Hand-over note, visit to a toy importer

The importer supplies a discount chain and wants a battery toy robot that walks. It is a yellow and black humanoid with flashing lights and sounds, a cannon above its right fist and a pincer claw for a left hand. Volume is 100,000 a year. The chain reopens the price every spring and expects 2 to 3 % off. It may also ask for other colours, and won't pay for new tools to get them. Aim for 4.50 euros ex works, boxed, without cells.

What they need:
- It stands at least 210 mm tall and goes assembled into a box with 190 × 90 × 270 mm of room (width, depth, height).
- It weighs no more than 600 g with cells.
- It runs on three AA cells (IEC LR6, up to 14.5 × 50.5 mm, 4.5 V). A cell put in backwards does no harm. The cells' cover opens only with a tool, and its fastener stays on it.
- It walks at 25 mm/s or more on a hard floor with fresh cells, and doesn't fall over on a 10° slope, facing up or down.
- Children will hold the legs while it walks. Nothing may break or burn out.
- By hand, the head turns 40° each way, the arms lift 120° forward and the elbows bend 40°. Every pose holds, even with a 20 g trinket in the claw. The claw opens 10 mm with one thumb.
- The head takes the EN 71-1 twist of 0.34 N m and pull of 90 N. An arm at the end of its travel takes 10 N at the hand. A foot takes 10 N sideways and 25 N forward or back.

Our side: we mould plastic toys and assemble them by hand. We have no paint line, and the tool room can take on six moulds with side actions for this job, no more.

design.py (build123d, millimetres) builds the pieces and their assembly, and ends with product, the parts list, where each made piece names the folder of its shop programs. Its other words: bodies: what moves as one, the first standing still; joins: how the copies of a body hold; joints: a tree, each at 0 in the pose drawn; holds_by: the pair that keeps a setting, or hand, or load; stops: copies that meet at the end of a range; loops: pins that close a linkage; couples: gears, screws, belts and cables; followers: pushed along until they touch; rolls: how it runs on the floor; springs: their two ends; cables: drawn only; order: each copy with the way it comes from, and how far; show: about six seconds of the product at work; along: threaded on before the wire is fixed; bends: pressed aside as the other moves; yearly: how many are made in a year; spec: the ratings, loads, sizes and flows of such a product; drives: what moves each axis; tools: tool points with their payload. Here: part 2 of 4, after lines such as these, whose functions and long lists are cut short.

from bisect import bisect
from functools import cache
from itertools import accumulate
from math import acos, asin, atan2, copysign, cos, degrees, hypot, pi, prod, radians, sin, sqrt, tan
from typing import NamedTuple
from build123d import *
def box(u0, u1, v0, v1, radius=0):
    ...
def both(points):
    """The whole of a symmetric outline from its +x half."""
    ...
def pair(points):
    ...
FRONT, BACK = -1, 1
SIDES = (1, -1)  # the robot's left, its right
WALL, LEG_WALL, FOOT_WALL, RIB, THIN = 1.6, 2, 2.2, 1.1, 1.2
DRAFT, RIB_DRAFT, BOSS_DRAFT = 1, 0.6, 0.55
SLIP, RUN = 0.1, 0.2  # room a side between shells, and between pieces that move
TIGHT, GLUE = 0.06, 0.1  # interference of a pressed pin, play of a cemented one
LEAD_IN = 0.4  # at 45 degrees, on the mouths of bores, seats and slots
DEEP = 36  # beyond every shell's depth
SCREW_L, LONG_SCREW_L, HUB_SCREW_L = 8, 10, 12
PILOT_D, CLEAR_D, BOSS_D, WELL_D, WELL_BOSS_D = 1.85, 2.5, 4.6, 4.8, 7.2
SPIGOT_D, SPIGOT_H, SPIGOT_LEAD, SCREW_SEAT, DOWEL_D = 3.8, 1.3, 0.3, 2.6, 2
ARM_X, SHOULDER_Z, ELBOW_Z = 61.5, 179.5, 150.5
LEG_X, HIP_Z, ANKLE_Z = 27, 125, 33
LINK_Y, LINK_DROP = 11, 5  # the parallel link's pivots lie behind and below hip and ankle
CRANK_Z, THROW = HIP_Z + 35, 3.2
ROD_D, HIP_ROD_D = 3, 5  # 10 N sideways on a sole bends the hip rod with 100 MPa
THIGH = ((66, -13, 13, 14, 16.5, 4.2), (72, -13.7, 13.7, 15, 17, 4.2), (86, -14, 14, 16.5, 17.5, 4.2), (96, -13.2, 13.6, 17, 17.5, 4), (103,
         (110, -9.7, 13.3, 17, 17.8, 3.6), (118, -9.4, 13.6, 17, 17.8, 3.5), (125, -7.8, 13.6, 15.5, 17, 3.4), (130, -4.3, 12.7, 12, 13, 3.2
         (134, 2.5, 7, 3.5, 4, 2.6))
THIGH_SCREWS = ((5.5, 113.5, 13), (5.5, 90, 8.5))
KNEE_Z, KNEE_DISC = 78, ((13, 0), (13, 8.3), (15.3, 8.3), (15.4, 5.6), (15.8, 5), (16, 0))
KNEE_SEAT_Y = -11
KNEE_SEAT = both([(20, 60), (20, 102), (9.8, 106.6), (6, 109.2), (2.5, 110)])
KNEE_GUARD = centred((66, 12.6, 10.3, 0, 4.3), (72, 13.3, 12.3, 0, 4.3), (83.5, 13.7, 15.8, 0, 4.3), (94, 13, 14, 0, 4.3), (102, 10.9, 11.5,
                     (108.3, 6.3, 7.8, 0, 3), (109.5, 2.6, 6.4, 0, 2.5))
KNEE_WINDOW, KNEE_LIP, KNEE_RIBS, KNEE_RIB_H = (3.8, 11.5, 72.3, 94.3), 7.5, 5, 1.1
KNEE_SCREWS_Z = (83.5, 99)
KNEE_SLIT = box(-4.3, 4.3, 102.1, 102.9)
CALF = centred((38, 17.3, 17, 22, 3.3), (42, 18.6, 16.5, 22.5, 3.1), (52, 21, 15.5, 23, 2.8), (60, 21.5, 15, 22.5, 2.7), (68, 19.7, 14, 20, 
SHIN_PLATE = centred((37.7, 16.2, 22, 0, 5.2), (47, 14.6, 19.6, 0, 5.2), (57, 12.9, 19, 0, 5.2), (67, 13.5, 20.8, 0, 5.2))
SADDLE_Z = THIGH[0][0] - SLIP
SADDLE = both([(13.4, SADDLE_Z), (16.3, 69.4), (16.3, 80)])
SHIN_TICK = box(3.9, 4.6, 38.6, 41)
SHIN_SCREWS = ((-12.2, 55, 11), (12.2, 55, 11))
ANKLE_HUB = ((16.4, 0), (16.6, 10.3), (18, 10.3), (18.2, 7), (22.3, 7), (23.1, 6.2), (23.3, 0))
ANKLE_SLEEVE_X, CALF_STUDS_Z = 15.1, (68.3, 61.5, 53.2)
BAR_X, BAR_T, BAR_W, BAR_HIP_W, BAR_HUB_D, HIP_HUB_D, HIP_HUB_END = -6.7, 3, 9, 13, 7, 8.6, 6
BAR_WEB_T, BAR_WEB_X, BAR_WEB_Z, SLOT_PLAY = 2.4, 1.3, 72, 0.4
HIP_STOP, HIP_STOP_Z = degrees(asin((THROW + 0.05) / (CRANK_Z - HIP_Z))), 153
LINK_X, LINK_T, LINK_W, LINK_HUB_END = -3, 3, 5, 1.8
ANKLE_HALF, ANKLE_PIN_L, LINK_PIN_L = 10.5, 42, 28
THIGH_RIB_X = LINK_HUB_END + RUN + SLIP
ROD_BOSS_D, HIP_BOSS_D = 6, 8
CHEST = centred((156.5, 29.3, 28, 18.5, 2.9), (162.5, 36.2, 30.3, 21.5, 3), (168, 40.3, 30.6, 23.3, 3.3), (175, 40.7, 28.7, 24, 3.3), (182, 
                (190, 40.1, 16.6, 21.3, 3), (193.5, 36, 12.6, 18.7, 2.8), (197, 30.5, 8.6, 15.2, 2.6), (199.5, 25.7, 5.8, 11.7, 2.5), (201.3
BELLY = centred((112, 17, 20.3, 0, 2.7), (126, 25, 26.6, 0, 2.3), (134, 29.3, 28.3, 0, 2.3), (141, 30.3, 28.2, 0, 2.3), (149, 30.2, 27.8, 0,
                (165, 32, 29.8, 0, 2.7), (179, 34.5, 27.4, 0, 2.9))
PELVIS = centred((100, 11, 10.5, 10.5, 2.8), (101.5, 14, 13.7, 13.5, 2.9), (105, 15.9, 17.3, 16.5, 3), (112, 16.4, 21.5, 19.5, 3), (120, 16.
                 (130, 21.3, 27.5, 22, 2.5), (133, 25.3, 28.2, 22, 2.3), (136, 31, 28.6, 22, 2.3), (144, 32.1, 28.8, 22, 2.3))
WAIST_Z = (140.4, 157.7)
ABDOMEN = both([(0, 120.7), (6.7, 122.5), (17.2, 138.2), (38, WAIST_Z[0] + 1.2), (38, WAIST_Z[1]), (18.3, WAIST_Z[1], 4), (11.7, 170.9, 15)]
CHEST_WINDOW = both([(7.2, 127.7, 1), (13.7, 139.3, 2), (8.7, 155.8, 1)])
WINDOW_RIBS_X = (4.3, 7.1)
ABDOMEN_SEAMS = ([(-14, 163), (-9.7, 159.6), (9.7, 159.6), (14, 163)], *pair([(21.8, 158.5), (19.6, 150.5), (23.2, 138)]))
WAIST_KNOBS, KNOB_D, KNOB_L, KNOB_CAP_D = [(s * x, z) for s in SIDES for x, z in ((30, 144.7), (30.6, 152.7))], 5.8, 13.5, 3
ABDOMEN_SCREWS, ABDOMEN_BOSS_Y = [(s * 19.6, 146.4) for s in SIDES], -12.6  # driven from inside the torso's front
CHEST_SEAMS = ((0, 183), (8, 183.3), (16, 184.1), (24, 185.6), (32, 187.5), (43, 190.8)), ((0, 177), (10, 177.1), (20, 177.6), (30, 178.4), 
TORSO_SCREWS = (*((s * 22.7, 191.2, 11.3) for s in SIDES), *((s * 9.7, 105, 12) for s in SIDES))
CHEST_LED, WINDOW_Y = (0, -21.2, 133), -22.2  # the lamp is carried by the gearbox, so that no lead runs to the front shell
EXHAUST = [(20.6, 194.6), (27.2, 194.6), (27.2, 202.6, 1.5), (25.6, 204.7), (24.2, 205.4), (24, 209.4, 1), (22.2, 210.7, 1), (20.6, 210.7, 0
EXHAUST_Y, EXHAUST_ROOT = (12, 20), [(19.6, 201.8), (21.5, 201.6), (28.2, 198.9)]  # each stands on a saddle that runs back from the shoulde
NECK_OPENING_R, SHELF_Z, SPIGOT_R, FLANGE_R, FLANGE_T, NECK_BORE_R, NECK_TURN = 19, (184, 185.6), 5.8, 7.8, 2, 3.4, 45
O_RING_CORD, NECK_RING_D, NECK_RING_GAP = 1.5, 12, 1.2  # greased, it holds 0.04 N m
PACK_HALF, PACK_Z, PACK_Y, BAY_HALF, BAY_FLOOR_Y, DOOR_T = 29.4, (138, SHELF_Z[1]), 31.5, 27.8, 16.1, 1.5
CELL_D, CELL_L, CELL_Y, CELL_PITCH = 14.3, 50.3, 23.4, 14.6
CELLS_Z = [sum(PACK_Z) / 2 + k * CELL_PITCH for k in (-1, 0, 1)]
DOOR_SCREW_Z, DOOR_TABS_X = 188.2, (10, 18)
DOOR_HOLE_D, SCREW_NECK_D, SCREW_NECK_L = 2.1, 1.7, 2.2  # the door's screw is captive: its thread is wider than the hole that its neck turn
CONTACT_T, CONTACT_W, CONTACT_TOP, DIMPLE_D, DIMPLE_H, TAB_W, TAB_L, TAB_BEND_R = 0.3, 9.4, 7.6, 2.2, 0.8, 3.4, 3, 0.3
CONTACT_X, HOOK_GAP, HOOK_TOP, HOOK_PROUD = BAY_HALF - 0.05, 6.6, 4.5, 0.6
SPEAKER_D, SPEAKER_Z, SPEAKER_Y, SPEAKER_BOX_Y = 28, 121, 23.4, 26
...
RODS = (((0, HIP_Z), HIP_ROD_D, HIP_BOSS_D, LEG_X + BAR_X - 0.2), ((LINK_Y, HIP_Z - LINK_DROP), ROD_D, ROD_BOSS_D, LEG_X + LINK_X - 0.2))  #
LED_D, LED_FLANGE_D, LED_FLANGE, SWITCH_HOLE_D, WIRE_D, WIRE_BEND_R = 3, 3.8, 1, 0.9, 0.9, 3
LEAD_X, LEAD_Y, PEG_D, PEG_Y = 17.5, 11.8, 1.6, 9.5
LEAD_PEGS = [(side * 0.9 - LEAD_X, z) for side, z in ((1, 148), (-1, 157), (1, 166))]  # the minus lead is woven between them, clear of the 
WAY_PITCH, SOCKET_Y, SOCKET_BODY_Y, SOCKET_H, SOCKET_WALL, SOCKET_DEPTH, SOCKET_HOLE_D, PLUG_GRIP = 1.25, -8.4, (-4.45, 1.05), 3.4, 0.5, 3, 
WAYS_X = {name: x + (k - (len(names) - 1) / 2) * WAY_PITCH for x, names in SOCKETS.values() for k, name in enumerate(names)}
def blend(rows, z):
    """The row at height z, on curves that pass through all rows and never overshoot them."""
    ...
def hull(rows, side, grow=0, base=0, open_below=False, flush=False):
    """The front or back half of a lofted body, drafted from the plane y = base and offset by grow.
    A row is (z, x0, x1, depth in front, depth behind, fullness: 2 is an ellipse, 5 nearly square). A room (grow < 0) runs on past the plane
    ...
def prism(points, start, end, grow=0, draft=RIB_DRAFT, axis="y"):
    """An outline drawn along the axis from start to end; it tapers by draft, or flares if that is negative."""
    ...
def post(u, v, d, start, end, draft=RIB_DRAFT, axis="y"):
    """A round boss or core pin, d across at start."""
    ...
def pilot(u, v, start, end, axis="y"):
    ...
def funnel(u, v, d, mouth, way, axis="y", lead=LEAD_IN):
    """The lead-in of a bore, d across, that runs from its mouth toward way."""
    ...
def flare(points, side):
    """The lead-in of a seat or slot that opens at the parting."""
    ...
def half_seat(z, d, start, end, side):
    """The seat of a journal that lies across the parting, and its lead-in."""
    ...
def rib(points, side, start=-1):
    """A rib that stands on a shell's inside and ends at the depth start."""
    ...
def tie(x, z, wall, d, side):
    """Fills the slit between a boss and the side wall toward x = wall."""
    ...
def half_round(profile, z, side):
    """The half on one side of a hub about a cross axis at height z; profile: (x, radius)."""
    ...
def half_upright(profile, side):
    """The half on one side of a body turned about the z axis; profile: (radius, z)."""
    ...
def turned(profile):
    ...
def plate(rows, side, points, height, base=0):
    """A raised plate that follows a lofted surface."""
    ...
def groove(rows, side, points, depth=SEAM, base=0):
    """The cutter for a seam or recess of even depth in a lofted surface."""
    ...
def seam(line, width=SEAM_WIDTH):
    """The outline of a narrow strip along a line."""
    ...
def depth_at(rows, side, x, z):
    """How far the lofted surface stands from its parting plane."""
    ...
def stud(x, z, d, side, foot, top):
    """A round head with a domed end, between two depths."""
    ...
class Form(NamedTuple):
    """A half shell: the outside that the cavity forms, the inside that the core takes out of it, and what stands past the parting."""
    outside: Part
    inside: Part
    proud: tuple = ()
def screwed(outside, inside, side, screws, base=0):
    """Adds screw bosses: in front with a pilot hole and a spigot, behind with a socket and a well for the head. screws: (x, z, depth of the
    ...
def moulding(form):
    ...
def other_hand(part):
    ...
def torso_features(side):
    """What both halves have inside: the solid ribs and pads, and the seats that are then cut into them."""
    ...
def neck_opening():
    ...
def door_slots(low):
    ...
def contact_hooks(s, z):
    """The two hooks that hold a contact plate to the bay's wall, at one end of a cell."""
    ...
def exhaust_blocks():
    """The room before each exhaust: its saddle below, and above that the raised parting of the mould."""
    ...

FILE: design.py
@cache
def torso_back():
    solid, seats = torso_features(BACK)
    pack, bay = box(-PACK_HALF, PACK_HALF, *PACK_Z, 2), box(-BAY_HALF, BAY_HALF, PACK_Z[0] + WALL + SLIP, PACK_Z[1] - WALL - SLIP, 0.5)
    waist = box(-DEEP - 9, DEEP + 9, *WAIST_Z)
    link_y, link_z = RODS[1][0]
    stop, (front, rear) = FLANGE_R / cos(radians(NECK_TURN)) + 0.06, EXHAUST_Y
    above_saddle = [*EXHAUST_ROOT, (EXHAUST_ROOT[-1][0], HELMET[-1][0]), (EXHAUST_ROOT[0][0], HELMET[-1][0])]
    saddle_core = [(22, 193), (25.8, 193), (25.8, 198.2), (22, 199.7)]
    with BuildPart() as outside:
        add([hull(CHEST, BACK), hull(PELVIS, BACK)])
        add([groove(CHEST, BACK, seam([(s * x, z) for x, z in line[3:]])) for line in CHEST_SEAMS[:1] for s in SIDES], mode=Mode.SUBTRACT)
        add(prism(waist, -1, DEEP, SLIP, -RIB_DRAFT), mode=Mode.SUBTRACT)
        add([prism(pack, 0, PACK_Y), prism(SPEAKER_BOX, 0, SPEAKER_BOX_Y), post(0, DOOR_SCREW_Z, 5.6, PACK_Y, 17, -BOSS_DRAFT)])
        add(prism(box(-2.2, 2.2, PACK_Z[1] - 1, DOOR_SCREW_Z), PACK_Y, 17, draft=-RIB_DRAFT))
        add([block - prism(points, 0, front) for block, points in zip(exhaust_blocks(), pair(above_saddle))])
        add([prism(points, front, rear, draft=DRAFT) for points in pair(EXHAUST)])
        add([prism(points, rear, front + WALL, draft=DRAFT) for points in pair(box(22.2, 25.6, 196.2, 202.6, 1.2))], mode=Mode.SUBTRACT)  # the pipes' mouths
        add(prism(box(-PACK_HALF + 3, PACK_HALF - 3, PACK_Z[0] + 0.33, PACK_Z[0] + WALL - 0.06), PACK_Y, PACK_Y + DOOR_T, draft=0))  # lip over the door's tongues
        add([prism(bay, BAY_FLOOR_Y, DEEP, draft=-RIB_DRAFT), pilot(0, DOOR_SCREW_Z, PACK_Y + 1, PACK_Y + DOOR_T - LONG_SCREW_L - 1)], mode=Mode.SUBTRACT)
        for z in CELLS_Z[:2]:  # saddles between the cells
            add(prism(box(-18, 18, z + CELL_PITCH / 2 - 0.7, z + CELL_PITCH / 2 + 0.7), BAY_FLOOR_Y, BAY_FLOOR_Y + 3.8, draft=2))
        add([hook for s in SIDES for z in CELLS_Z for hook in contact_hooks(s, z)])
    with BuildPart() as inside:
        add([hull(CHEST, BACK, -WALL), hull(PELVIS, BACK, -WALL)])
        add([prism(points, -1, DEEP, SLIP + WALL, -RIB_DRAFT) for points in pair(box(PACK_HALF - 0.5, DEEP + 9, *WAIST_Z))], mode=Mode.SUBTRACT)
        add([prism(box(-PACK_HALF - RUN, PACK_HALF + RUN, *PACK_Z, 2), -0.5, BAY_FLOOR_Y, -WALL), prism(SPEAKER_BOX, -0.7, SPEAKER_BOX_Y - WALL, -WALL)])
        add(prism(bay, BAY_FLOOR_Y - WALL, DEEP, WALL, -RIB_DRAFT), mode=Mode.SUBTRACT)
        add(solid, mode=Mode.SUBTRACT)
        add([rib(points, BACK) for points in pair(box(stop, CASE_HALF + 1, SHELF_Z[0] - 1.6, SHELF_Z[0] + 0.5))], mode=Mode.SUBTRACT)  # neck stops
        add([post(x, z, PEG_D, PEG_Y, BAY_FLOOR_Y, -DRAFT) for x, z in LEAD_PEGS], mode=Mode.SUBTRACT)
        add([shoulder_stop(s) for s in SIDES], mode=Mode.SUBTRACT)
        add(post(0, SPEAKER_Z, SPEAKER_D + 2.6, SPEAKER_Y - 1.8, DEEP, -DRAFT), mode=Mode.SUBTRACT)
        add([post(0, SPEAKER_Z, SPEAKER_D + GLUE, SPEAKER_Y, 20, -DRAFT), post(0, SPEAKER_Z, SPEAKER_D - 4, SPEAKER_BOX_Y - WALL, 21, -DRAFT)])
        for dz in (-8, -4, 0, 4, 8):  # sound slots
            half = sqrt((SPEAKER_D / 2 - 2.5) ** 2 - dz ** 2)
            add(prism(box(-half, half, SPEAKER_Z + dz - 0.9, SPEAKER_Z + dz + 0.9, 0.85), SPEAKER_Y, DEEP, draft=0))
        add([*seats, neck_opening()])
        add(prism(box(-19, 19, link_z - ROD_BOSS_D / 2 - 0.25, link_z + ROD_BOSS_D / 2 + 0.25), -1, link_y + ROD_BOSS_D / 2 + RUN))
        add([prism(points, -1, front) for points in pair(saddle_core)])
        add([prism(points, BAY_FLOOR_Y - 3, BAY_FLOOR_Y + 1, draft=0) for z in CELLS_Z for points in pair(box(CONTACT_X - THIN, CONTACT_X + 0.03, z - TAB_W / 2 - RUN, z + TAB_W / 2 + RUN))])
    return screwed(outside.part, inside.part, BACK, TORSO_SCREWS)


def shoulder_stop(s):
    """The rib that the hub's lug meets at both ends of its swing."""
    r, turn = HUB_R[1], radians(SHOULDER_RANGE[1] + HUB_LUG_ANGLE)
    profile = [(-1, SHOULDER_Z + 22), (-1, SHOULDER_Z + 0.58), (r * sin(turn), SHOULDER_Z - r * cos(turn)), (DEEP, SHOULDER_Z - r * cos(turn) - 0.5), (DEEP, SHOULDER_Z + 22)]
    x = (HUB_LUG_X, HUB_TEETH_X[0] - 0.25)
    stop = prism(profile, 0, s * DEEP, draft=0, axis="x") & rib(box(*sorted(s * v for v in x), SHOULDER_Z - 20, SHOULDER_Z + 24), BACK)
    return stop - post(0, SHOULDER_Z, HUB_STUB_D + 0.7, 0, s * DEEP, 0, "x")


def make_torso_back():
    with BuildPart() as back:
        add(moulding(torso_back()))
        add(door_slots(PACK_Z[0] - 1), mode=Mode.SUBTRACT)
    return back.part


@cache
def abdomen():
    y, core = ABDOMEN_BOSS_Y, KNOB_D / 2 - WALL
    with BuildPart() as outside:
        add(hull(BELLY, FRONT))
        add(hull(BELLY, FRONT, 0.9) & prism(CHEST_WINDOW, 1, -DEEP, 2.9))
        add([groove(BELLY, FRONT, seam(line)) for line in ABDOMEN_SEAMS], mode=Mode.SUBTRACT)
        add(prism(ABDOMEN, 1, -DEEP, -SLIP), mode=Mode.INTERSECT)
        add([knob for x, z in WAIST_KNOBS for knob in (post(x, z, KNOB_D, 0, -KNOB_L, DRAFT), stud(x, z, KNOB_CAP_D, FRONT, KNOB_L - 1, KNOB_L + 1.2))])
    with BuildPart() as inside:
        add(hull(BELLY, FRONT, -WALL))
        add(hull(BELLY, FRONT, -0.4) & prism(CHEST_WINDOW, -10, -DEEP, 1.3))
        add(prism(CHEST_WINDOW, -10, -DEEP, SLIP))
        add([prism(box(*sorted((x - copysign(8, x), x + copysign(core, x))), z - core, z + core, core - RUN), 1, 3 - KNOB_L) for x, z in WAIST_KNOBS])
        for x, z in ABDOMEN_SCREWS:
            add([post(x, z, BOSS_D, y - LEAD_IN, -DEEP, -BOSS_DRAFT), post(x, z, BOSS_D, y - LEAD_IN, y, 45)], mode=Mode.SUBTRACT)
            add(pilot(x, z, y + 1, y + WALL - SCREW_L - 0.6))
    return Form(outside.part, inside.part)


def make_abdomen():
    return moulding(abdomen())


@cache
def chest_window():
    with BuildPart() as outside:
        add(hull(BELLY, FRONT, -0.5) & prism(CHEST_WINDOW, WINDOW_Y, -DEEP, 1))
        add(hull(BELLY, FRONT, 0.5) & prism(CHEST_WINDOW, WINDOW_Y, -DEEP, -0.15))
        add([groove(BELLY, FRONT, seam([(s * u, 130.5), (s * u, 154.5)]), 0) for u in WINDOW_RIBS_X for s in SIDES], mode=Mode.SUBTRACT)
        add([groove(BELLY, FRONT, points, 0.3) for u in WINDOW_RIBS_X for points in pair(box(u - 0.65, u + 0.65, 129.6, 132))], mode=Mode.SUBTRACT)
    with BuildPart() as inside:
        add(hull(BELLY, FRONT, -WALL - SLIP))
    return Form(outside.part, inside.part)


def make_chest_window():
    return moulding(chest_window())


def make_battery_door():
    """It lies flat on the pack."""
    low, half = PACK_Z[0] + WALL + SLIP, PACK_HALF - 0.3
    with BuildPart() as door:
        add(prism(both([(half, low, 1), (half, PACK_Z[1] - 0.3, 2), (9, PACK_Z[1] - 0.3, 2), (3.5, DOOR_SCREW_Z + 4, 3)]), PACK_Y, PACK_Y + DOOR_T, draft=0))
        add([prism(points, PACK_Y, PACK_Y - THIN, draft=0) for points in pair(box(*DOOR_TABS_X, PACK_Z[0] + 0.3, low + 3))])
        add([prism(points, PACK_Y, CELL_Y + CELL_D / 2 + 0.25, draft=0) for points in pair(box(13.4, 14.6, low + 5, PACK_Z[1] - 4.5))])  # hold the cells down
        add(prism(box(-25, 25, PACK_Z[1] - 5, PACK_Z[1] - 5 + RIB), PACK_Y, PACK_Y - 2))  # ties the upper corners to the screw
        add([prism(box(-16, 16, z, z + 1.2, 0.5), PACK_Y + DOOR_T, PACK_Y + DOOR_T + 0.5, draft=0) for z in (146, 149, 152)])  # thumb grip
        add(post(0, DOOR_SCREW_Z, DOOR_HOLE_D, PACK_Y - 1, PACK_Y + 3, 0), mode=Mode.SUBTRACT)
    return door.part


def make_switch_knob():
    (low, high), across, along = NUB_PLATE_Z, SLIDE_SWITCH_LEVER_Y / 2 + 0.15, SLIDE_SWITCH_LEVER_X / 2 + 0.15
    tip = BOARD_Z - SLIDE_SWITCH_H - SLIDE_SWITCH_LEVER
    with BuildPart() as knob:
        add(prism(box(-NUB_W / 2, NUB_W / 2, -NUB_W / 2, NUB_W / 2, 2.6), low, NUB_Z, draft=2, axis="z"))
        fillet(knob.edges().group_by(Axis.Z)[0], 2.1)
        add(prism(box(-4.7, 4.7, -7, 7, 1), low, high, draft=0, axis="z"))
        add([prism(box(-across, across, -along, along), high, tip - SLIP, axis="z"), post(0, 0, 1.9, tip, NUB_Z + 2, axis="z")], mode=Mode.SUBTRACT)
    return knob.part


def dimple_places(cells):
    return [(k - (cells - 1) / 2) * CELL_PITCH for k in range(cells)]


def contact_outline(cells, tab):
    """A contact's flat, about the middle of its cells: x across them, y toward the door. It has a leg at each cell, with a tab of that length."""
    floor, r, points = BAY_FLOOR_Y - CELL_Y, 0.6 * (tab > WALL), []
    for x in dimple_places(cells):
        leg = both([(TAB_W / 2, floor - tab, r), (TAB_W / 2, floor, 0.15), (CONTACT_W / 2, floor, 0.6), (CONTACT_W / 2, HOOK_TOP + 0.3, 0.6)])
        points += [(x + u, *rest) for u, *rest in leg[4:] + leg[:4]]
    return [(points[0][0], CONTACT_TOP, 0.6), *points[1:-1], (points[-1][0], CONTACT_TOP, 0.6)]


def contact(cells, tab=WALL - TAB_BEND_R):
    """The plate with its dimples, and its tabs still straight."""
    with BuildPart() as strip:
        add(prism(contact_outline(cells, tab), 0, CONTACT_T, draft=0, axis="z"))
        for level_z, mode in ((CONTACT_T, Mode.ADD), (0, Mode.SUBTRACT)):
            add([post(x, 0, DIMPLE_D + 2 * DIMPLE_H, level_z, level_z + DIMPLE_H, 45, "z") for x in dimple_places(cells)], mode=mode)
    return strip.part


def set_contact(cells):
    """As fitted, with its tabs bent over."""
    y, r = BAY_FLOOR_Y - CELL_Y - WALL + TAB_BEND_R, TAB_BEND_R
    with BuildPart() as strip:
        add(contact(cells))
        for x in dimple_places(cells):
            with BuildSketch(Plane.YZ.offset(x - TAB_W / 2)):
                with BuildLine():
                    inner, outer = (CenterArc((y, r + CONTACT_T), radius, -90, -90) for radius in (r, r + CONTACT_T))
                    Polyline(inner @ 1, inner @ 1 + (0, TAB_L), outer @ 1 + (0, TAB_L), outer @ 1)
                    Line(inner @ 0, outer @ 0)
                make_face()
            extrude(amount=TAB_W, dir=(1, 0, 0))
    return strip.part


def make_terminal_contact():
    return set_contact(1)


def make_link_contact():
    return set_contact(2)


BOARD = both([(BOARD_HALF, BOARD_Y[0], 1), (BOARD_HALF, -BOARD_EAR_Y, 0.6), (BOARD_EAR_X, -BOARD_EAR_Y, 0.6), (BOARD_EAR_X, BOARD_EAR_Y, 0.6), (BOARD_HALF, BOARD_EAR_Y, 0.6), (BOARD_HALF, BOARD_Y[1], 3)])


def make_sound_board():
    with BuildPart() as board:
        add(prism(BOARD, 0, BOARD_T, draft=0, axis="z"))
        with Locations(*((y, -x) for x, y in SLIDE_SWITCH_PINS)):
            Cylinder(SWITCH_HOLE_D / 2, 5, mode=Mode.SUBTRACT)
        with Locations(*((x, SOCKET_Y) for x in WAYS_X.values())):
            Cylinder(SOCKET_HOLE_D / 2, 5, mode=Mode.SUBTRACT)
    return board.part


# Head

@cache
def helmet(side):
    bodies = (HELMET, FACE, BROW) if side == FRONT else (HELMET,)
    low = SHELF_Z[0] - SLIP
    with BuildPart() as outside:
        add(hull(HELMET, side))
        add([hull(HELMET, side, 1.4) & prism(points, -side, side * EAR_PLATE_DEPTH) for points in pair(EAR_PLATE)])
        add([hull(HELMET, side, 0.7) & prism(points, -side, side * EAR_TIP_DEPTH) for points in pair(EAR_TIP)])
        add([plate(HELMET, side, points, 1.5) for points in pair(CROWN_RIDGE)])
        add(groove(HELMET, side, box(-22, 22, 198.2, 198.9)), mode=Mode.SUBTRACT)
        add([half_round([(s * x, r) for x, r in EAR], EAR_Z, side) for s in SIDES])
        add(half_upright(((0, low - FLANGE_T - 0.1), (FLANGE_R, low - FLANGE_T + 0.1), (FLANGE_R, low - 0.1), (SPIGOT_R, low), (SPIGOT_R, HEAD_Z + 1), (0, HEAD_Z + 1)), side))
        if side == FRONT:
            add(prism(box(-FLANGE_R - 0.09, FLANGE_R + 0.09, low - FLANGE_T + 0.25, low - 0.3), 0, -FLANGE_R - 1.7))  # its sides meet the neck's stops; it bears no pull
            add([hull(rows, side) for rows in bodies[1:]])
            add([prism(points, -15, -depth, draft=DRAFT) for points, depth in FACE_BLOCKS])
            add([plate(FACE, side, NOSE_PLATE, 0.7), plate(BROW, side, BROW_FRAME, 0.5), *(plate(HELMET, side, points, 2.2) for points in pair(CHEEK_VENT))])
            add([groove(HELMET, side, points, -1.4) for slit in CHEEK_SLITS for points in pair(slit)], mode=Mode.SUBTRACT)
            add([groove(HELMET, side, points) for points in pair(TEMPLE_PANEL)], mode=Mode.SUBTRACT)
            add([stud(s * x, z, 1.9, side, depth_at(HELMET, side, x, z) - 7, depth_at(HELMET, side, x, z) + 1.8) for x, z in TEMPLE_RIVETS for s in SIDES])
            add([prism(points, -10.5, -DEEP, draft=-RIB_DRAFT) for points in pair([(14, HOSE_WINDOW[2][1] - 0.4), (24, HOSE_WINDOW[2][1] + 1.6), (24, HOSE_WINDOW[3][1] + 1.3), (14, HOSE_WINDOW[3][1] - 0.35)])],
                mode=Mode.SUBTRACT)
        else:
            add(plate(HELMET, side, CROWN, CROWN_H))
            add([groove(HELMET, side, box(-8, 8, z, z + 1.2), 0.6) for z in (208, 211, 214, 217)], mode=Mode.SUBTRACT)
    with BuildPart() as inside:
        add([hull(rows, side, -WALL) for rows in bodies])
        add([post(0, EAR_Z, 3.6, s * 15, s * 21.4, 0, "x") for s in SIDES])
        add([tie(x, z, copysign(DEEP, x), BOSS_D if side == FRONT else WELL_BOSS_D, side) for x, z, _ in TEMPLE_SCREWS], mode=Mode.SUBTRACT)
        add([rib(points, side) for points in pair(box(NECK_BORE_R + RUN, NECK_BORE_R + RUN + RIB, HEAD_Z + 1, HEAD_Z + WALL + 4))], mode=Mode.SUBTRACT)  # lead a pull on the head into its neck
        add(post(0, 0, 2 * NECK_BORE_R, low - 3, HEAD_Z + 3, 0, "z"))
        if side == FRONT:
            add([prism(points, 1, -DEEP, 0.15) for points in (CROWN, VISOR, BROW_LAMP, *pair(HOSE_WINDOW))])
            add(post(0, INSERT_SCREW_Z, BOSS_D, INSERT_Y - 2 * THIN, -DEEP, -BOSS_DRAFT), mode=Mode.SUBTRACT)
            add(pilot(0, INSERT_SCREW_Z, INSERT_Y, -22.5))
    return screwed(outside.part, inside.part, side, HEAD_SCREWS)


def make_helmet_front():
    return moulding(helmet(FRONT))


def make_helmet_back():
    return moulding(helmet(BACK))


@cache
def crown_lens():
    """Its flange lies inside the helmet's front; the helmet's back closes against its rim."""
    with BuildPart() as outside:
        add(hull(HELMET, FRONT, CROWN_H) & prism(CROWN, 1, -DEEP, -0.05))
        add(hull(HELMET, FRONT, -WALL - SLIP, flush=True) & prism(CROWN, 1, -DEEP, 1.4))
    with BuildPart() as inside:
        add(hull(HELMET, FRONT, -WALL - SLIP - THIN))
    return Form(outside.part, inside.part)


def make_crown_lens():
    return moulding(crown_lens())


@cache
def visor():
    y = INSERT_Y - THIN
    with BuildPart() as outside:
        add(hull(BROW, FRONT, -0.3) & prism(VISOR, y, -DEEP, -0.05))
        add(prism(box(-3.6, 3.6, INSERT_SCREW_Z - 3, VISOR[0][1] + 0.5, 1), y, y - THIN, draft=0))
    with BuildPart() as inside:
        add(hull(BROW, FRONT, -WALL) & prism(VISOR, y + 1, -DEEP, -THIN))
        add(post(0, INSERT_SCREW_Z, CLEAR_D, y + 1, y - 2, 0))
    return Form(outside.part, inside.part)


def make_visor():
    return moulding(visor())


def hoses(radius, beads):
    """The ring that the two hoses on each cheek are cut from; it leans, so that they rise toward the ears."""
    with BuildPart() as ring:
        with BuildSketch(Plane.XZ):
            with Locations((radius / 2, 0)):
                Rectangle(radius, 6 * HOSE_D)
            if beads:
                with Locations(*((radius - 0.3, s * (HOSE_D / 2 - 0.15)) for s in SIDES)):
                    Circle(HOSE_D / 2 + 0.1)
        revolve(axis=Axis.Z)
    return Location(HOSE_CENTRE, (HOSE_TILT, 0, 0)) * Rot(0, 0, 90) * ring.part


@cache
def face_insert():
    y = INSERT_Y
    led_hole = post(0, HEAD_LED_Z, LED_D + GLUE, HEAD_LED_Y + 1, y - 2, 0)
    with BuildPart() as outside:
        add(prism(INSERT_PLATE, y, y - THIN, draft=0))
        add(prism(INSERT_WINDOW, y + 1, y - 2, draft=0), mode=Mode.SUBTRACT)
        add(hull(BROW, FRONT, 0.6) & prism(BROW_LAMP, y, -DEEP, -0.05))
        add([hoses(HOSE_R, True) & prism(points, y, -DEEP, -0.05) for points in pair(HOSE_WINDOW)])
    with BuildPart() as inside:
        add(hull(BROW, FRONT, -0.9) & prism(BROW_LAMP, y + 1, -DEEP, -THIN))
        add([hoses(HOSE_R - THIN, False) & prism(points, y + 1, -DEEP, -THIN) for points in pair(HOSE_WINDOW)])
        add([post(0, INSERT_SCREW_Z, CLEAR_D, y + 1, y - 2, 0), led_hole])
    return Form(outside.part, inside.part, (post(0, HEAD_LED_Z, LED_D + 2.1, y, HEAD_LED_Y) - led_hole,))


def make_face_insert():
    return moulding(face_insert())


# Arms

@cache
def arm(side):
    hub_x, pad_x, square = HUB_SCREW_X - ARM_X, HUB_SQUARE_X[0] + 3.6 - ARM_X, (HUB_SQUARE + SLIP) / 2
    fork, (run, rise), reach = box(-FORK_HALF, FORK_HALF, ELBOW_Z - 20, FORK_TOP), FORK_RAMP, ELBOW_RING_D / 2 + 2 * O_RING_CORD
    socket = box(-25, pad_x + 1, SHOULDER_Z - square, SHOULDER_Z + square)
    ramps = prism(box(-FORK_HALF, FORK_HALF, ELBOW_Z - reach, ELBOW_Z + reach), 0, side * run, rise, degrees(atan2(rise, run)))
    with BuildPart() as outside:
        add([hull(rows, side) for rows in (POD, SHIELD, UPPER_ARM)])
        add(plate(SHIELD, side, SHIELD_PLATE, 0.6))
        add([stud(x, z, 3.2, side, depth_at(SHIELD, side, x, z) - 1, depth_at(SHIELD, side, x, z) + 1.7) for x, z in SHIELD_RIVETS[:2 + (side == FRONT)]])
        add([stud(x, z, POD_KNOB_D, side, 0, POD_KNOB_L) for x, z in POD_KNOBS])
        add([stud(x, z, 3, side, POD_KNOB_L - 1.5, POD_KNOB_L + 1.2) for x, z in POD_KNOBS])
        add([half_round([(s * x, r) for x, r in profile], z, side) for profile, z in ((ELBOW_CAP, ELBOW_Z), (ELBOW_BOLT, ELBOW_BOLT_Z)) for s in SIDES])
        add(prism(fork, -side * 0.1, side * DEEP, draft=-RIB_DRAFT), mode=Mode.SUBTRACT)
        add(ramps)
        if side == BACK:
            add(post(hub_x, SHOULDER_Z, WELL_D, HUB_TONGUE_T / 2 + WALL, DEEP, -BOSS_DRAFT), mode=Mode.SUBTRACT)
    with BuildPart() as inside:
        add([hull(rows, side, -WALL) for rows in (POD, SHIELD, UPPER_ARM)])
        add([post(x, z, POD_KNOB_D - 2 * WALL, -side * 0.3, side * (POD_KNOB_L - 2.5)) for x, z in POD_KNOBS])
        add(prism(fork, -side, side * DEEP, WALL, -RIB_DRAFT), mode=Mode.SUBTRACT)
        add(post(hub_x, SHOULDER_Z, BOSS_D if side == FRONT else WELL_BOSS_D, side * HUB_TONGUE_T / 2, side * DEEP, -BOSS_DRAFT), mode=Mode.SUBTRACT)
        add(pilot(hub_x, SHOULDER_Z, 0, -16.5) if side == FRONT else post(hub_x, SHOULDER_Z, CLEAR_D, 0, 4, 0))
        add(rib(box(-25, pad_x, SHOULDER_Z - 6.5, SHOULDER_Z + 6.5), side), mode=Mode.SUBTRACT)  # grips the hub's square
        add([prism(socket, -side, side * square, draft=0), flare(socket, side)])
        add([ramps, *half_seat(ELBOW_Z, TRUNNION_D + RUN, -TRUNNION_X - 0.3, TRUNNION_X + 0.3, side)])
    return screwed(outside.part, inside.part, side, ARM_SCREWS)


def make_left_arm_front():
    return moulding(arm(FRONT))


def make_left_arm_back():
    return moulding(arm(BACK))


def make_right_arm_front():
    return other_hand(make_left_arm_front())


def make_right_arm_back():
    return other_hand(make_left_arm_back())

def make_shoulder_hub():
    """Its axis is z, its lug points to -y. Its journal turns in the torso's wall and its stub in a rib; its square turns the pod, which is screwed to its tongue."""
    (root, tip), (inner, outer), half = HUB_R, HUB_TEETH_X, HUB_SQUARE / 2
    pitch = 360 / HUB_TEETH
    at = lambda r, angle: (r * sin(radians(angle)), -r * cos(radians(angle)))
    lug = both([(0, -3.2), at(3.6, HUB_LUG_ANGLE), at(root, HUB_LUG_ANGLE), (0, 0.1 - root)])
    with BuildPart() as hub:
        with BuildSketch(Plane.XY.offset(inner)):
            Polygon(*(at(r, (k + part) * pitch) for k in range(HUB_TEETH) for r, part in ((root, 0), (tip, HUB_FLANK), (tip, 1 - HUB_FLANK))), align=None)
        extrude(amount=outer - inner)
        add([post(0, 0, HUB_D + 2.8, outer, HUB_COLLAR_X, axis="z"), post(0, 0, HUB_D, HUB_COLLAR_X, HUB_SQUARE_X[0], axis="z")])
        with BuildPart(mode=Mode.SUBTRACT):  # cores the rim, except under the lug
            add(post(0, 0, HUB_D - 0.1, inner, HUB_COLLAR_X - 2, axis="z"))
            add([post(0, 0, HUB_STUB_D, inner, HUB_COLLAR_X, -RIB_DRAFT, "z"), prism(lug, inner, HUB_COLLAR_X, draft=-RIB_DRAFT, axis="z")], mode=Mode.SUBTRACT)
        add([post(0, 0, HUB_STUB_D, inner, HUB_STUB_X, axis="z"), prism(lug, inner, HUB_LUG_X, draft=0, axis="z")])
        add(prism(box(-half, half, -half, half, 0.4), *HUB_SQUARE_X, axis="z"))
        add(prism(box(-HUB_TONGUE_T / 2 - 0.07, HUB_TONGUE_T / 2 + 0.07, -HUB_TONGUE_W / 2, HUB_TONGUE_W / 2), HUB_SQUARE_X[1], HUB_TONGUE_X, axis="z"))
        add([post(0, 0, HUB_BORE_D, HUB_STUB_X, HUB_SQUARE_X[1] - 2, axis="z"), post(0, HUB_SCREW_X, CLEAR_D, -5, 5, 0, "x")], mode=Mode.SUBTRACT)
    return hub.part


def make_detent():
    """A leaf along x, carried at both ends; its nose is drawn into the hub's teeth by the preload."""
    half, seated = (HUB_TEETH_X[1] - HUB_TEETH_X[0]) / 2, HUB_R[0] + DETENT_TIP / 2 * tan(radians(48))
    nose = SHOULDER_Z - seated - DETENT_Z + DETENT_PRELOAD
    with BuildPart() as leaf:
        with Locations((0, -DETENT_T / 2)):
            Box(DETENT_SPAN, DETENT_T, 2 * half)
            Box(DETENT_L, DETENT_T, DETENT_TENON)
        chamfer([edge for end in (0, -1) for edge in leaf.edges().filter_by(Axis.Z).group_by(Axis.X)[end].sort_by(Axis.Y)[:1]], 0.5)
        with Locations(*((s * DETENT_L / 2, 0, t * DETENT_TENON / 2) for s in SIDES for t in SIDES)):  # points the tenons
            Box(1, 2 * DETENT_T + 1, 1, rotation=(0, 45, 0), mode=Mode.SUBTRACT)
        with BuildSketch():
            Polygon(*both([(DETENT_TIP / 2 + 0.7 * nose, 0), (DETENT_TIP / 2, nose)]), align=None)
        extrude(amount=half, both=True)
    return leaf.part


def knuckle_profile():
    """(y, z) about the elbow's axis: the heel behind and the beak in front meet the fork's roof at the two ends of the bend."""
    roof, top = FORK_TOP - ELBOW_Z + 0.05, FOREARM_TOP - ELBOW_Z
    beak = Vector(-6, roof).rotate(Axis.Z, ELBOW_BEND)
    heel = [(0, 0), (KNUCKLE_R - 0.2, 0), (6.5, roof), (2, KNUCKLE_R - 0.3)]
    foot = both([(8, top - WALL - 1.6), (8, top - WALL - 0.2), (KNUCKLE_NECK, top - WALL - 0.2), (KNUCKLE_NECK, top), (8, top), (KNUCKLE_R - 0.2, -1)])
    return heel, [(0, 0), (-8.3, 5.2), (beak.X, beak.Y), (-11.3, -3, 12), (-7.8, top + 0.3)], foot


def make_elbow_knuckle():
    """Its axis is z. It is cored from one face; the other has the groove for the friction ring, which is stretched on."""
    low, high = KNUCKLE_X
    with BuildPart() as knuckle:
        add([post(0, 0, 2 * KNUCKLE_R, low, high, axis="z"), *(prism(points, low, high, axis="z") for points in knuckle_profile())])
        with BuildPart(mode=Mode.SUBTRACT):
            add([post(0, 0, 2 * (KNUCKLE_R - WALL), low, high - 2.2, axis="z"), prism(box(WALL - KNUCKLE_NECK, KNUCKLE_NECK - WALL, FOREARM_TOP - ELBOW_Z - WALL, 0), low, high - 2.2, axis="z")])
            add(post(0, 0, TRUNNION_D, low, high, -RIB_DRAFT, "z"), mode=Mode.SUBTRACT)
            add([prism(spoke, low, high, draft=-RIB_DRAFT, axis="z") for spoke in (box(-KNUCKLE_R, KNUCKLE_R, -THIN / 2, THIN / 2), box(-THIN / 2, THIN / 2, -2 * KNUCKLE_R, KNUCKLE_R))],
                mode=Mode.SUBTRACT)  # spokes tie the trunnion to the rim
        floor = FORK_HALF + 0.03 - ELBOW_RING_GAP
        add(post(0, 0, ELBOW_RING_D + 2 * O_RING_CORD + 1.1, high, floor, 0, "z"), mode=Mode.SUBTRACT)
        add([post(0, 0, ELBOW_RING_D + RUN, floor, high, 0, "z"), post(0, 0, TRUNNION_D, high, TRUNNION_X, axis="z"), post(0, 0, TRUNNION_D, low, -TRUNNION_X, axis="z")])
        add(post(0, 0, TRUNNION_D - 3, -TRUNNION_X, TRUNNION_X - WALL, axis="z"), mode=Mode.SUBTRACT)
    return knuckle.part


def knuckle_seat(side):
    notch = box(KNUCKLE_X[0] - SLIP, KNUCKLE_X[1] + SLIP, FOREARM_TOP - 3, FOREARM_TOP + 1)
    return prism(notch, -side, side * (KNUCKLE_NECK + SLIP), draft=0) + flare(notch, side)


def wrist(x, z, side):
    """The flanged neck of a hand, which the forearm's end wall at height z closes round: its outside, its core, and the notch for it."""
    low, high, wide = z + WALL + 0.15, z + WALL + 0.15 + WRIST_FLANGE_T, WRIST_HALF + WALL
    notch = box(x - WRIST_HALF - SLIP, x + WRIST_HALF + SLIP, z - 1, z + 3)
    with BuildPart() as neck:
        add(prism([(x + u, v) for u, v in both([(WRIST_HALF, z - 1), (WRIST_HALF, low), (wide, low), (wide, high)])], 0, side * WRIST_HALF))
        add(prism(box(x - WRIST_HALF, x + WRIST_HALF, low, high), 0, side * wide))
    return (neck.part, prism(box(x - WRIST_HALF + WRIST_WALL, x + WRIST_HALF - WRIST_WALL, z - 3, high + 1), -side, side * (WRIST_HALF - WRIST_WALL)),
            prism(notch, -side, side * (WRIST_HALF + SLIP)) + flare(notch, side))


@cache
def claw_arm(side):
    x, z, d = CLAW_ARM_DISC
    with BuildPart() as outside:
        add(hull(CLAW_ARM, side))
        add(groove(CLAW_ARM, side, CLAW_ARM_RECESS, 0.55), mode=Mode.SUBTRACT)
        add(groove(CLAW_ARM, side, seam([(-2.1, 95.5), (-1.8, 92.8)])), mode=Mode.SUBTRACT)
        for points, height in (*CLAW_ARM_PLATES, (CLAW_ARM_PISTON, 0.8), (CLAW_ARM_ROD, 0.2)):
            add(plate(CLAW_ARM, side, points, height))
        add([groove(CLAW_ARM, side, seam(line), -0.5) for line in CLAW_ARM_SEAMS], mode=Mode.SUBTRACT)
        if side == FRONT:
            add(hull(CLAW_ARM, side, 2.6) & post(x, z, d, -5, -DEEP))
    with BuildPart() as inside:
        add(hull(CLAW_ARM, side, -WALL))
        add(prism(CLAW_ARM_POCKET, -side, side * 6, draft=4))
        add([knuckle_seat(side), wrist(CLAW_X, CLAW_ARM[0][0], side)[2]])
    return screwed(outside.part, inside.part, side, CLAW_ARM_SCREWS)


def make_left_forearm_front():
    return moulding(claw_arm(FRONT))


def make_left_forearm_back():
    return moulding(claw_arm(BACK))


@cache
def claw(side):
    neck, neck_core, _ = wrist(CLAW_X, CLAW_ARM[0][0], side)
    slot = (CLAW_X - FINGER_W / 2 - RUN, CLAW_X + FINGER_W / 2 + RUN)
    way, seat = box(slot[1], BUTTON_END, BUTTON_Z[0] - 0.15, BUTTON_Z[1] + 0.15), BUTTON_SPRING["outer"] / 2 + RUN
    across = lambda points: prism([(-y, z) for y, z in points], -DEEP, DEEP, draft=0, axis="x")
    with BuildPart() as outside:
        add([hull(CLAW_BLOCK, side), neck])
        add([plate(CLAW_BLOCK, side, CLAW_PLATE, 0.8), plate(CLAW_BLOCK, side, CLAW_RIM, 0.4)])
        add(groove(CLAW_BLOCK, side, CLAW_SEAM), mode=Mode.SUBTRACT)
        if side == BACK:  # the fixed jaw
            add(across([(1, 77.6), *PINCER_OUTSIDE, (1, 49.8)]) & prism(box(CLAW_X - FINGER_W / 2, CLAW_X + FINGER_W / 2, 40, 80), 0, DEEP))
    with BuildPart() as inside:
        add([hull(CLAW_BLOCK, side, -WALL), neck_core])
        add([rib(box(x, x + 3, 70, BUTTON_Z[0] - 1), side) for x in (slot[0] - 3.15, slot[1] + 0.15)], mode=Mode.SUBTRACT)
        add(rib(box(*GUIDE_X, 70, 88.5), side), mode=Mode.SUBTRACT)
        add(half_seat(FINGER_Z, FINGER_PIN_D + 0.05, CLAW_X - FINGER_PIN_L / 2 - SLIP, CLAW_X + FINGER_PIN_L / 2 + SLIP, side))  # the pin clocks the halves
        add([prism(way, -side, side * (BUTTON_W / 2 + 0.15), draft=0), flare(box(slot[1], GUIDE_X[1], way[0][1], way[2][1]), side)])
        if side == FRONT:
            add(prism(box(*slot, 70, FINGER_SLOT_Z), 1, -DEEP, 0.15))
        else:
            add([tie(x, z, -DEEP, WELL_BOSS_D, side) for x, z, _ in CLAW_SCREWS], mode=Mode.SUBTRACT)
            add([prism(box(*slot, 70, FINGER_Z), -1, 4, draft=0), across([(1, 52.8), *PINCER_INSIDE[:-1], (-10.8, 72.3), (1, 72.45)])])
            add(prism(box(-1, BUTTON_SPRING_Y + seat, sum(BUTTON_Z) / 2 - seat, sum(BUTTON_Z) / 2 + seat, seat - RUN), BUTTON_SEAT_X, GUIDE_X[1] + 1, draft=0, axis="x"))
            add([post(CLAW_X, CLAW_SPRING_Z, 5.4, CLAW_SPRING_SEAT, DEEP, 0), post(CLAW_X, CLAW_SPRING_Z, 2.8, CLAW_SPRING_SEAT, CLAW_SPRING_SEAT - 1.5, 8)], mode=Mode.SUBTRACT)
    return screwed(outside.part, inside.part, side, CLAW_SCREWS)


def make_claw_front():
    return moulding(claw(FRONT))


def make_claw_back():
    return moulding(claw(BACK))


def make_claw_finger():
    """Its pivot is z; the tail above it lies between the button's wedge and the spring."""
    jaw = [(y, z - FINGER_Z) for y, z in (*PINCER_OUTSIDE, *PINCER_INSIDE)]
    profile = [*jaw, (-1.5, -1.7), (-1.5, -2.4), (2.4, -2.4, 2.3), (2.4, 2), (TAIL_Y[1], 3.6), (TAIL_Y[1], TAIL_TOP - FINGER_Z), (TAIL_Y[0], TAIL_TOP - FINGER_Z), (TAIL_Y[0], 2)]
    with BuildPart() as finger:
        add([prism(profile, 0, s * FINGER_W / 2, axis="z") for s in SIDES])
        add(post(CLAW_SPRING_Z - FINGER_Z, 0, 2.8, TAIL_Y[1] - 0.2, TAIL_Y[1] + 1.3, 8, "x"))
        ridge, face = WEDGE_X - CLAW_X, TAIL_Y[0]
        bevel = [(face - 1, ridge - 2), (face, ridge - 2), (face, ridge, WEDGE_R), (face + 1.6 * WEDGE_SLOPE, ridge + 1.6), (face - 1, ridge + 1.6)]
        add(prism(bevel, 2.6, TAIL_TOP - FINGER_Z + 1, draft=0), mode=Mode.SUBTRACT)
        Hole(FINGER_PIN_D / 2 + 0.08)
    return finger.part


def make_claw_button():
    """Slides along x. Its wedge lifts the finger's tail with its rounded lower edge; the peg of its spring is also its inner stop."""
    half, (flange, stop), high = BUTTON_W / 2, BUTTON_FLANGE_X, (BUTTON_Z[1] - BUTTON_Z[0]) / 2
    wing, heel, tip = BUTTON_SPRING_Y + BUTTON_SPRING["outer"] / 2, (WEDGE_X + (half - TAIL_Y[0]) / WEDGE_SLOPE, half), (WEDGE_X - 0.3, TAIL_Y[0] - 0.3 * WEDGE_SLOPE)
    plan = [(tip[0], -half), (flange, -half), (flange, -half - 1.5), (stop, -half - 1.5), (stop, -half), (BUTTON_END, -half, 1), (BUTTON_END, half, 1), (stop, half), (stop, half + 1.5), (stop - 0.4, wing),
            (flange, wing), (flange, half), heel, tip]
    face = Vector(heel[0] - tip[0], heel[1] - tip[1]).normalized()
    with BuildPart() as button:
        add([prism(plan, 0, s * high, draft=0, axis="z") for s in SIDES])
        corner = Plane((*tip, -high), x_dir=(face.Y, -face.X, 0), z_dir=-face)
        with BuildSketch(corner):
            Rectangle(2 * WEDGE_R, 2 * WEDGE_R)
            with Locations((WEDGE_R, WEDGE_R)):
                Circle(WEDGE_R, mode=Mode.SUBTRACT)
        extrude(amount=BUTTON_W + 2, both=True, mode=Mode.SUBTRACT)
        add(post(BUTTON_SPRING_Y, 0, BUTTON_PEG_D, flange, BUTTON_SEAT_X + BUTTON_TRAVEL, 3, "x"))
    return button.part


@cache
def gun_arm(side):
    mount = box(CANNON_X - 5.3, CANNON_X + 5.3, MOUNT_Z[0] - 5, MOUNT_Z[1] + 5, 3)
    with BuildPart() as outside:
        add(hull(GUN_ARM, side))
        add([plate(GUN_ARM, side, [(x, z - k * GUN_ARM_RIB_PITCH) for x, z in GUN_ARM_RIB], GUN_ARM_RIB_H) for k in range(3)])
        for points, height in GUN_ARM_PLATES:
            add(plate(GUN_ARM, side, points, height))
        add(groove(GUN_ARM, side, seam(GUN_ARM_CREASE)), mode=Mode.SUBTRACT)
        add(prism(CUFF_CUT, -side * 0.1, side * DEEP, draft=-RIB_DRAFT), mode=Mode.SUBTRACT)
        if side == FRONT:
            add([groove(GUN_ARM, side, seam(line, 0.8)) for line in GUN_ARM_VENTS], mode=Mode.SUBTRACT)
            add(prism(mount, -8, MOUNT_Y, draft=DRAFT))
    with BuildPart() as inside:
        add(hull(GUN_ARM, side, -WALL))
        add(prism(box(-DEEP, DEEP, FOREARM_TOP - WALL + 0.1, FOREARM_TOP - 0.2), -side, side * DEEP, draft=-RIB_DRAFT), mode=Mode.SUBTRACT)  # the deck inside the cuff
        add([knuckle_seat(side), wrist(FIST_X, GUN_ARM[0][0], side)[2]])
        if side == FRONT:
            add(prism(mount, -8, MOUNT_Y + WALL, -WALL, DRAFT))
            add([post(CANNON_X, z, CLEAR_D, MOUNT_Y + 3, MOUNT_Y - 1, 0) for z in MOUNT_Z])
    return screwed(outside.part, inside.part, side, GUN_ARM_SCREWS)


def make_right_forearm_front():
    return moulding(gun_arm(FRONT))


def make_right_forearm_back():
    return moulding(gun_arm(BACK))


@cache
def fist(side):
    neck, neck_core, _ = wrist(FIST_X, GUN_ARM[0][0], side)
    with BuildPart() as outside:
        add([hull(FIST, side), neck, prism(FIST_GUARD, 0, side * 6, draft=2)])
        add(plate(FIST, side, FIST_THUMB, 0.9))
        add([groove(FIST, side, seam(line, 0.9)) for line in FIST_SEAMS], mode=Mode.SUBTRACT)
    with BuildPart() as inside:
        add([hull(FIST, side, -WALL), neck_core])
        add(post(*FIST_DOWEL, DOWEL_D + (1 if side == FRONT else 2 * THIN), -side, side * DEEP, -BOSS_DRAFT), mode=Mode.SUBTRACT)
        if side == BACK:
            add([post(*FIST_DOWEL, DOWEL_D + 2 * SLIP, -2, 3 * DOWEL_D, BOSS_DRAFT), funnel(*FIST_DOWEL, DOWEL_D + SLIP, 0, side)])
    form = screwed(outside.part, inside.part, side, FIST_SCREWS)
    return form._replace(proud=(*form.proud, stud(*FIST_DOWEL, DOWEL_D, BACK, 0, DOWEL_D))) if side == FRONT else form


def make_fist_front():
    return moulding(fist(FRONT))


def make_fist_back():
    return moulding(fist(BACK))


@cache
def cannon(side):
    seat = [(x if abs(x) < 8 else copysign(14, x), z) for x, z in PANEL]
    mount = MOUNT_Y - CANNON_Y
    with BuildPart() as outside:
        add(hull(CANNON, side))
        add([plate(CANNON, side, points, 0.7) for points in CANNON_BANDS])
        add(half_round(CANNON_KNOB, CANNON_KNOB_Z, side))
        if side == FRONT:
            add([hull(SIGHT, side) - groove(SIGHT, side, SIGHT_STEP), plate(CANNON, side, CANNON_PLATE, 0.4)])
            add(prism(seat, -PANEL_DEPTH, -DEEP, 0.15, -RIB_DRAFT), mode=Mode.SUBTRACT)
        else:
            add([post(0, z, 6.4, 5, mount) for z in MOUNT_Z])
            add([pilot(0, z, mount + 0.5, 1.4) for z in MOUNT_Z], mode=Mode.SUBTRACT)
    with BuildPart() as inside:
        add(hull(CANNON, side, -WALL))
        add([post(0, 0, 2 * MUZZLE[6][0] + 2 * SLIP, NOSE_Z, MUZZLE[-1][1], 0, "z"), post(0, CANNON_KNOB_Z, 3, -6, -11.4, 0, "x")])
        add(post(0, 0, 2 * MUZZLE[8][0] + 0.3, MUZZLE[7][1] - SLIP, MUZZLE[-1][1] + 1, 0, "z"))
        if side == FRONT:
            add(prism(seat, WALL - PANEL_DEPTH, -DEEP, THIN, -RIB_DRAFT), mode=Mode.SUBTRACT)
            add(prism(box(-2, 2, 98, 106.5), -3, -9.3))
            add([post(x, z, 2.5, -3, -PANEL_DEPTH - 1, 0) for x, z in PANEL_PEGS])
        else:
            add([post(0, z, BOSS_D, 0.2, DEEP, -BOSS_DRAFT) for z in MOUNT_Z], mode=Mode.SUBTRACT)
    return screwed(outside.part, inside.part, side, CANNON_SCREWS)


def make_cannon_cover():
    return moulding(cannon(FRONT))


def make_cannon_base():
    return moulding(cannon(BACK))


def make_cannon_panel():
    with BuildPart() as panel:
        add(hull(CANNON, FRONT, 0.7) & prism(PANEL, -PANEL_DEPTH, -DEEP))
        add([groove(CANNON, FRONT, points, -0.2) for z in PANEL_SLITS_Z for points in pair(box(5.4, 12, z, z + 0.8))], mode=Mode.SUBTRACT)
        add([post(x, z, 2.4, -PANEL_DEPTH, 2.5 - PANEL_DEPTH, 0) for x, z in PANEL_PEGS])
    return panel.part


def make_muzzle():
    return turned(MUZZLE)


def make_cannon_nose():
    seat = MUZZLE[0][1]
    with BuildPart() as nose:
        add(post(0, 0, NOSE_D, seat, NOSE_Z, DRAFT, "z"))
        fillet(nose.edges().sort_by(Axis.Z)[0], 2.8)
        add(post(0, 0, 2 * MUZZLE[0][0] - GLUE, seat, seat + 3, 0, "z"))
        add(post(0, 0, 2.1, seat + 3, NOSE_Z + 2, axis="z"), mode=Mode.SUBTRACT)
    return nose.part


# Legs

@cache
def thigh(side):
    bar = (BAR_X - SLIP, BAR_X + BAR_T + SLIP)
    grip = box(*bar, SADDLE_Z - 1, SADDLE_Z + 3)
    with BuildPart() as outside:
        add(hull(THIGH, side))
        add([half_round([(s * x, r) for x, r in KNEE_DISC], KNEE_Z, side) for s in SIDES])
        if side == FRONT:
            add(prism(KNEE_SEAT, KNEE_SEAT_Y, -DEEP, draft=-DRAFT), mode=Mode.SUBTRACT)
    with BuildPart() as inside:
        add(hull(THIGH, side, -LEG_WALL))
        if side == FRONT:
            add(prism(KNEE_SEAT, KNEE_SEAT_Y + WALL, -DEEP, WALL, -DRAFT), mode=Mode.SUBTRACT)
            add([post(0, z, CLEAR_D, KNEE_SEAT_Y + 2, KNEE_SEAT_Y - 1, 0) for z in KNEE_SCREWS_Z])
        add(rib(box(THIGH_RIB_X, THIGH_RIB_X + RIB, HIP_Z - 6.8, HIP_Z + 12), side), mode=Mode.SUBTRACT)  # seat on the bar's hub
        add(half_seat(HIP_Z, HIP_HUB_D + 2 * SLIP, BAR_X + 1, HIP_HUB_END, side))
        add([prism(grip, -side, side * (BAR_W / 2 + SLIP), draft=0), flare(grip, side)])
        add(prism(box(-15, bar[1] + RUN, HIP_Z - HIP_BOSS_D / 2 - 1, HIP_Z + 12), -side, side * (BAR_HIP_W / 2 + 0.5), draft=DRAFT))  # the bar's arm leaves here
        if side == BACK:
            add(prism(box(-15, LINK_X - SLIP, HIP_Z - LINK_DROP - 4.8, HIP_Z - LINK_DROP + 4.8, 2), -1, LINK_Y + 3.8, draft=DRAFT))  # link rod
            add(prism(box(bar[1] - 0.2, LINK_X + LINK_T + 0.6, SADDLE_Z - 1, SADDLE_Z + 3), -1, LINK_Y + LINK_W / 2 + 0.6))
    return screwed(outside.part, inside.part, side, THIGH_SCREWS)


def make_left_thigh_front():
    return moulding(thigh(FRONT))


def make_left_thigh_back():
    return moulding(thigh(BACK))


def make_right_thigh_front():
    return other_hand(make_left_thigh_front())


def make_right_thigh_back():
    return other_hand(make_left_thigh_back())


def knee_windows(grow, start=KNEE_SEAT_Y + 1):
    return [prism(points, start, -DEEP, grow) for points in pair(box(*KNEE_WINDOW))]


@cache
def knee_guard():
    y = KNEE_SEAT_Y
    with BuildPart() as outside:
        add(hull(KNEE_GUARD, FRONT, 0, y))
        add(groove(KNEE_GUARD, FRONT, KNEE_SLIT, base=y), mode=Mode.SUBTRACT)
        add([prism(points, y - KNEE_LIP, -DEEP, draft=-RIB_DRAFT) for points in pair(box(KNEE_WINDOW[1] - 1.5, 20, *KNEE_WINDOW[2:]))], mode=Mode.SUBTRACT)
    with BuildPart() as inside:
        add(hull(KNEE_GUARD, FRONT, -WALL, y))
        add(knee_windows(0))
        add([post(0, z, BOSS_D, start, -DEEP, -BOSS_DRAFT) for z, start in zip(KNEE_SCREWS_Z, (y - THIN, y + 1))], mode=Mode.SUBTRACT)
        add([pilot(0, z, y + 1.5, y + 1.8 - depth_at(KNEE_GUARD, FRONT, 0, z)) for z in KNEE_SCREWS_Z])
    return Form(outside.part, inside.part)


def make_knee_guard():
    return moulding(knee_guard())


@cache
def knee_ribs():
    y, (x0, x1, z0, z1) = KNEE_SEAT_Y, KNEE_WINDOW
    pitch = (z1 - z0) / KNEE_RIBS
    with BuildPart() as outside:
        add([hull(KNEE_GUARD, FRONT, KNEE_RIB_H, y) & window for window in knee_windows(-SLIP)])
        add([groove(KNEE_GUARD, FRONT, box(-20, 20, z0 + k * pitch - 0.45, z0 + k * pitch + 0.45), -0.1, y) for k in range(1, KNEE_RIBS)], mode=Mode.SUBTRACT)
        add(prism(box(-x0 - 0.5, x0 + 0.5, z0 + 5, z1 - 5), y, y - THIN, draft=0))  # bridge, clamped under the guard's boss
    with BuildPart() as inside:
        add([hull(KNEE_GUARD, FRONT, -THIN, y) & window for window in knee_windows(-SLIP - THIN)])
        add(post(0, KNEE_SCREWS_Z[0], CLEAR_D, y + 1, y - 2, 0))
    return Form(outside.part, inside.part)


def make_knee_ribs():
    return moulding(knee_ribs())


@cache
def shin(side):
    bodies = (CALF, SHIN_PLATE) if side == FRONT else (CALF,)
    hub_x, hub_r = ANKLE_HUB[0][0], ANKLE_HUB[3][1]
    with BuildPart() as outside:
        add([hull(rows, side) for rows in bodies])
        add([half_round([(s * x, r) for x, r in ANKLE_HUB], ANKLE_Z, side) for s in SIDES])
        add(prism(box(-DEEP, DEEP, 0, ANKLE_Z - hub_r - RUN), -side, side * DEEP, draft=-RIB_DRAFT), mode=Mode.SUBTRACT)  # the hubs' flanges pass over the foot's pistons
        add([half_round([(s * ANKLE_SLEEVE_X, 0), (s * (ANKLE_SLEEVE_X + 0.1), 3.2), (s * (hub_x + 1), 3.2), (s * (hub_x + 1), 0)], ANKLE_Z, side) for s in SIDES])
        for z in CALF_STUDS_Z:
            x = blend(CALF, z)[2]
            add([half_round([(s * (x - 1), 0), (s * (x - 1), 1.5), (s * (x + 1.5), 1), (s * (x + 1.7), 0)], z, side) for s in SIDES])
        if side == FRONT:
            add([groove(SHIN_PLATE, side, points) for points in pair(SHIN_TICK)], mode=Mode.SUBTRACT)
        add(prism(SADDLE, -side * 0.1, side * DEEP, draft=-RIB_DRAFT), mode=Mode.SUBTRACT)
    with BuildPart() as inside:
        add([hull(rows, side, -LEG_WALL, open_below=True) for rows in bodies])
        add(prism(SADDLE, -side, side * DEEP, LEG_WALL, -RIB_DRAFT), mode=Mode.SUBTRACT)
        add([half_round([(s * (hub_x + 2.2), 0), (s * (hub_x + 2.35), hub_r - WALL), (s * (ANKLE_PIN_L / 2 + 0.35), hub_r - WALL), (s * (ANKLE_PIN_L / 2 + 0.5), 0)], ANKLE_Z, side) for s in SIDES])
        add(post(0, ANKLE_Z, ROD_D + SLIP, -ANKLE_PIN_L / 2, ANKLE_PIN_L / 2, 0, "x"))
        add(prism(box(BAR_X - SLIP, SLIP - BAR_X, SADDLE_Z - 3, SADDLE_Z + 1), -side, side * (BAR_W / 2 + SLIP), draft=0))  # grips the bar of either leg
        if side == BACK:
            add(prism(box(LINK_X - 0.6, 0.6 - LINK_X, SADDLE_Z - 3, SADDLE_Z + 1), 0, LINK_Y + LINK_W / 2 + 0.6))
    return screwed(outside.part, inside.part, side, SHIN_SCREWS)


def make_shin_front():
    return moulding(shin(FRONT))


def make_shin_back():
    return moulding(shin(BACK))


def make_leg_bar():
    """Lies along its own y, with its hubs along z; the crank pin runs in the slot at its top. It is widest at the hip, and a web braces it sideways."""
    hub, half, face, slot = BAR_HUB_D / 2, BAR_W / 2, BAR_X + BAR_T, CRANK_PIN_D + SLOT_PLAY
    edge = [(hub, ANKLE_Z), (half, ANKLE_Z + 15), (half, BAR_WEB_Z), (BAR_HIP_W / 2, HIP_Z - 4), (BAR_HIP_W / 2, HIP_Z + 4), (half, HIP_STOP_Z - 3), (half, CRANK_Z + THROW)]
    way = box(-slot / 2, slot / 2, CRANK_Z - THROW - slot / 2 - 0.3, CRANK_Z + THROW + slot / 2 + 0.3, slot / 2 - 0.1)
    with BuildPart() as bar:
        with BuildSketch(Plane.XY.offset(BAR_X)):
            Polygon(*both(edge), align=None)
            with Locations((0, CRANK_Z + THROW)):
                Circle(half)
        extrude(amount=BAR_T)
        add([prism(way, BAR_X, face, draft=0, axis="z"), prism(way, BAR_X, BAR_X + LEAD_IN, LEAD_IN, 45, "z")], mode=Mode.SUBTRACT)
        with BuildPart():
            add(prism(box(-BAR_WEB_T / 2, BAR_WEB_T / 2, BAR_WEB_Z, HIP_Z), face, BAR_WEB_X, draft=DRAFT, axis="z"))
            add(prism([(BAR_WEB_Z - 1, face + 0.5), (HIP_Z - 10, BAR_WEB_X + 0.1), (BAR_WEB_Z - 1, BAR_WEB_X + 0.1)], -half, half, draft=0, axis="x"), mode=Mode.SUBTRACT)
        add(post(0, HIP_Z, HIP_HUB_D, BAR_X, HIP_HUB_END, axis="z"))
        add([post(0, ANKLE_Z, BAR_HUB_D + 0.2, BAR_X, end, axis="z") for end in (-ANKLE_HALF, ANKLE_HALF)])
        add([post(0, HIP_Z, HIP_ROD_D + 0.3, HIP_HUB_END, BAR_X, BOSS_DRAFT - 0.03, "z"), funnel(0, HIP_Z, HIP_ROD_D + 0.1, BAR_X, 1, "z")], mode=Mode.SUBTRACT)
        add(pin_bore(0, ANKLE_Z, ROD_D, -ANKLE_HALF, ANKLE_HALF), mode=Mode.SUBTRACT)
    return bar.part
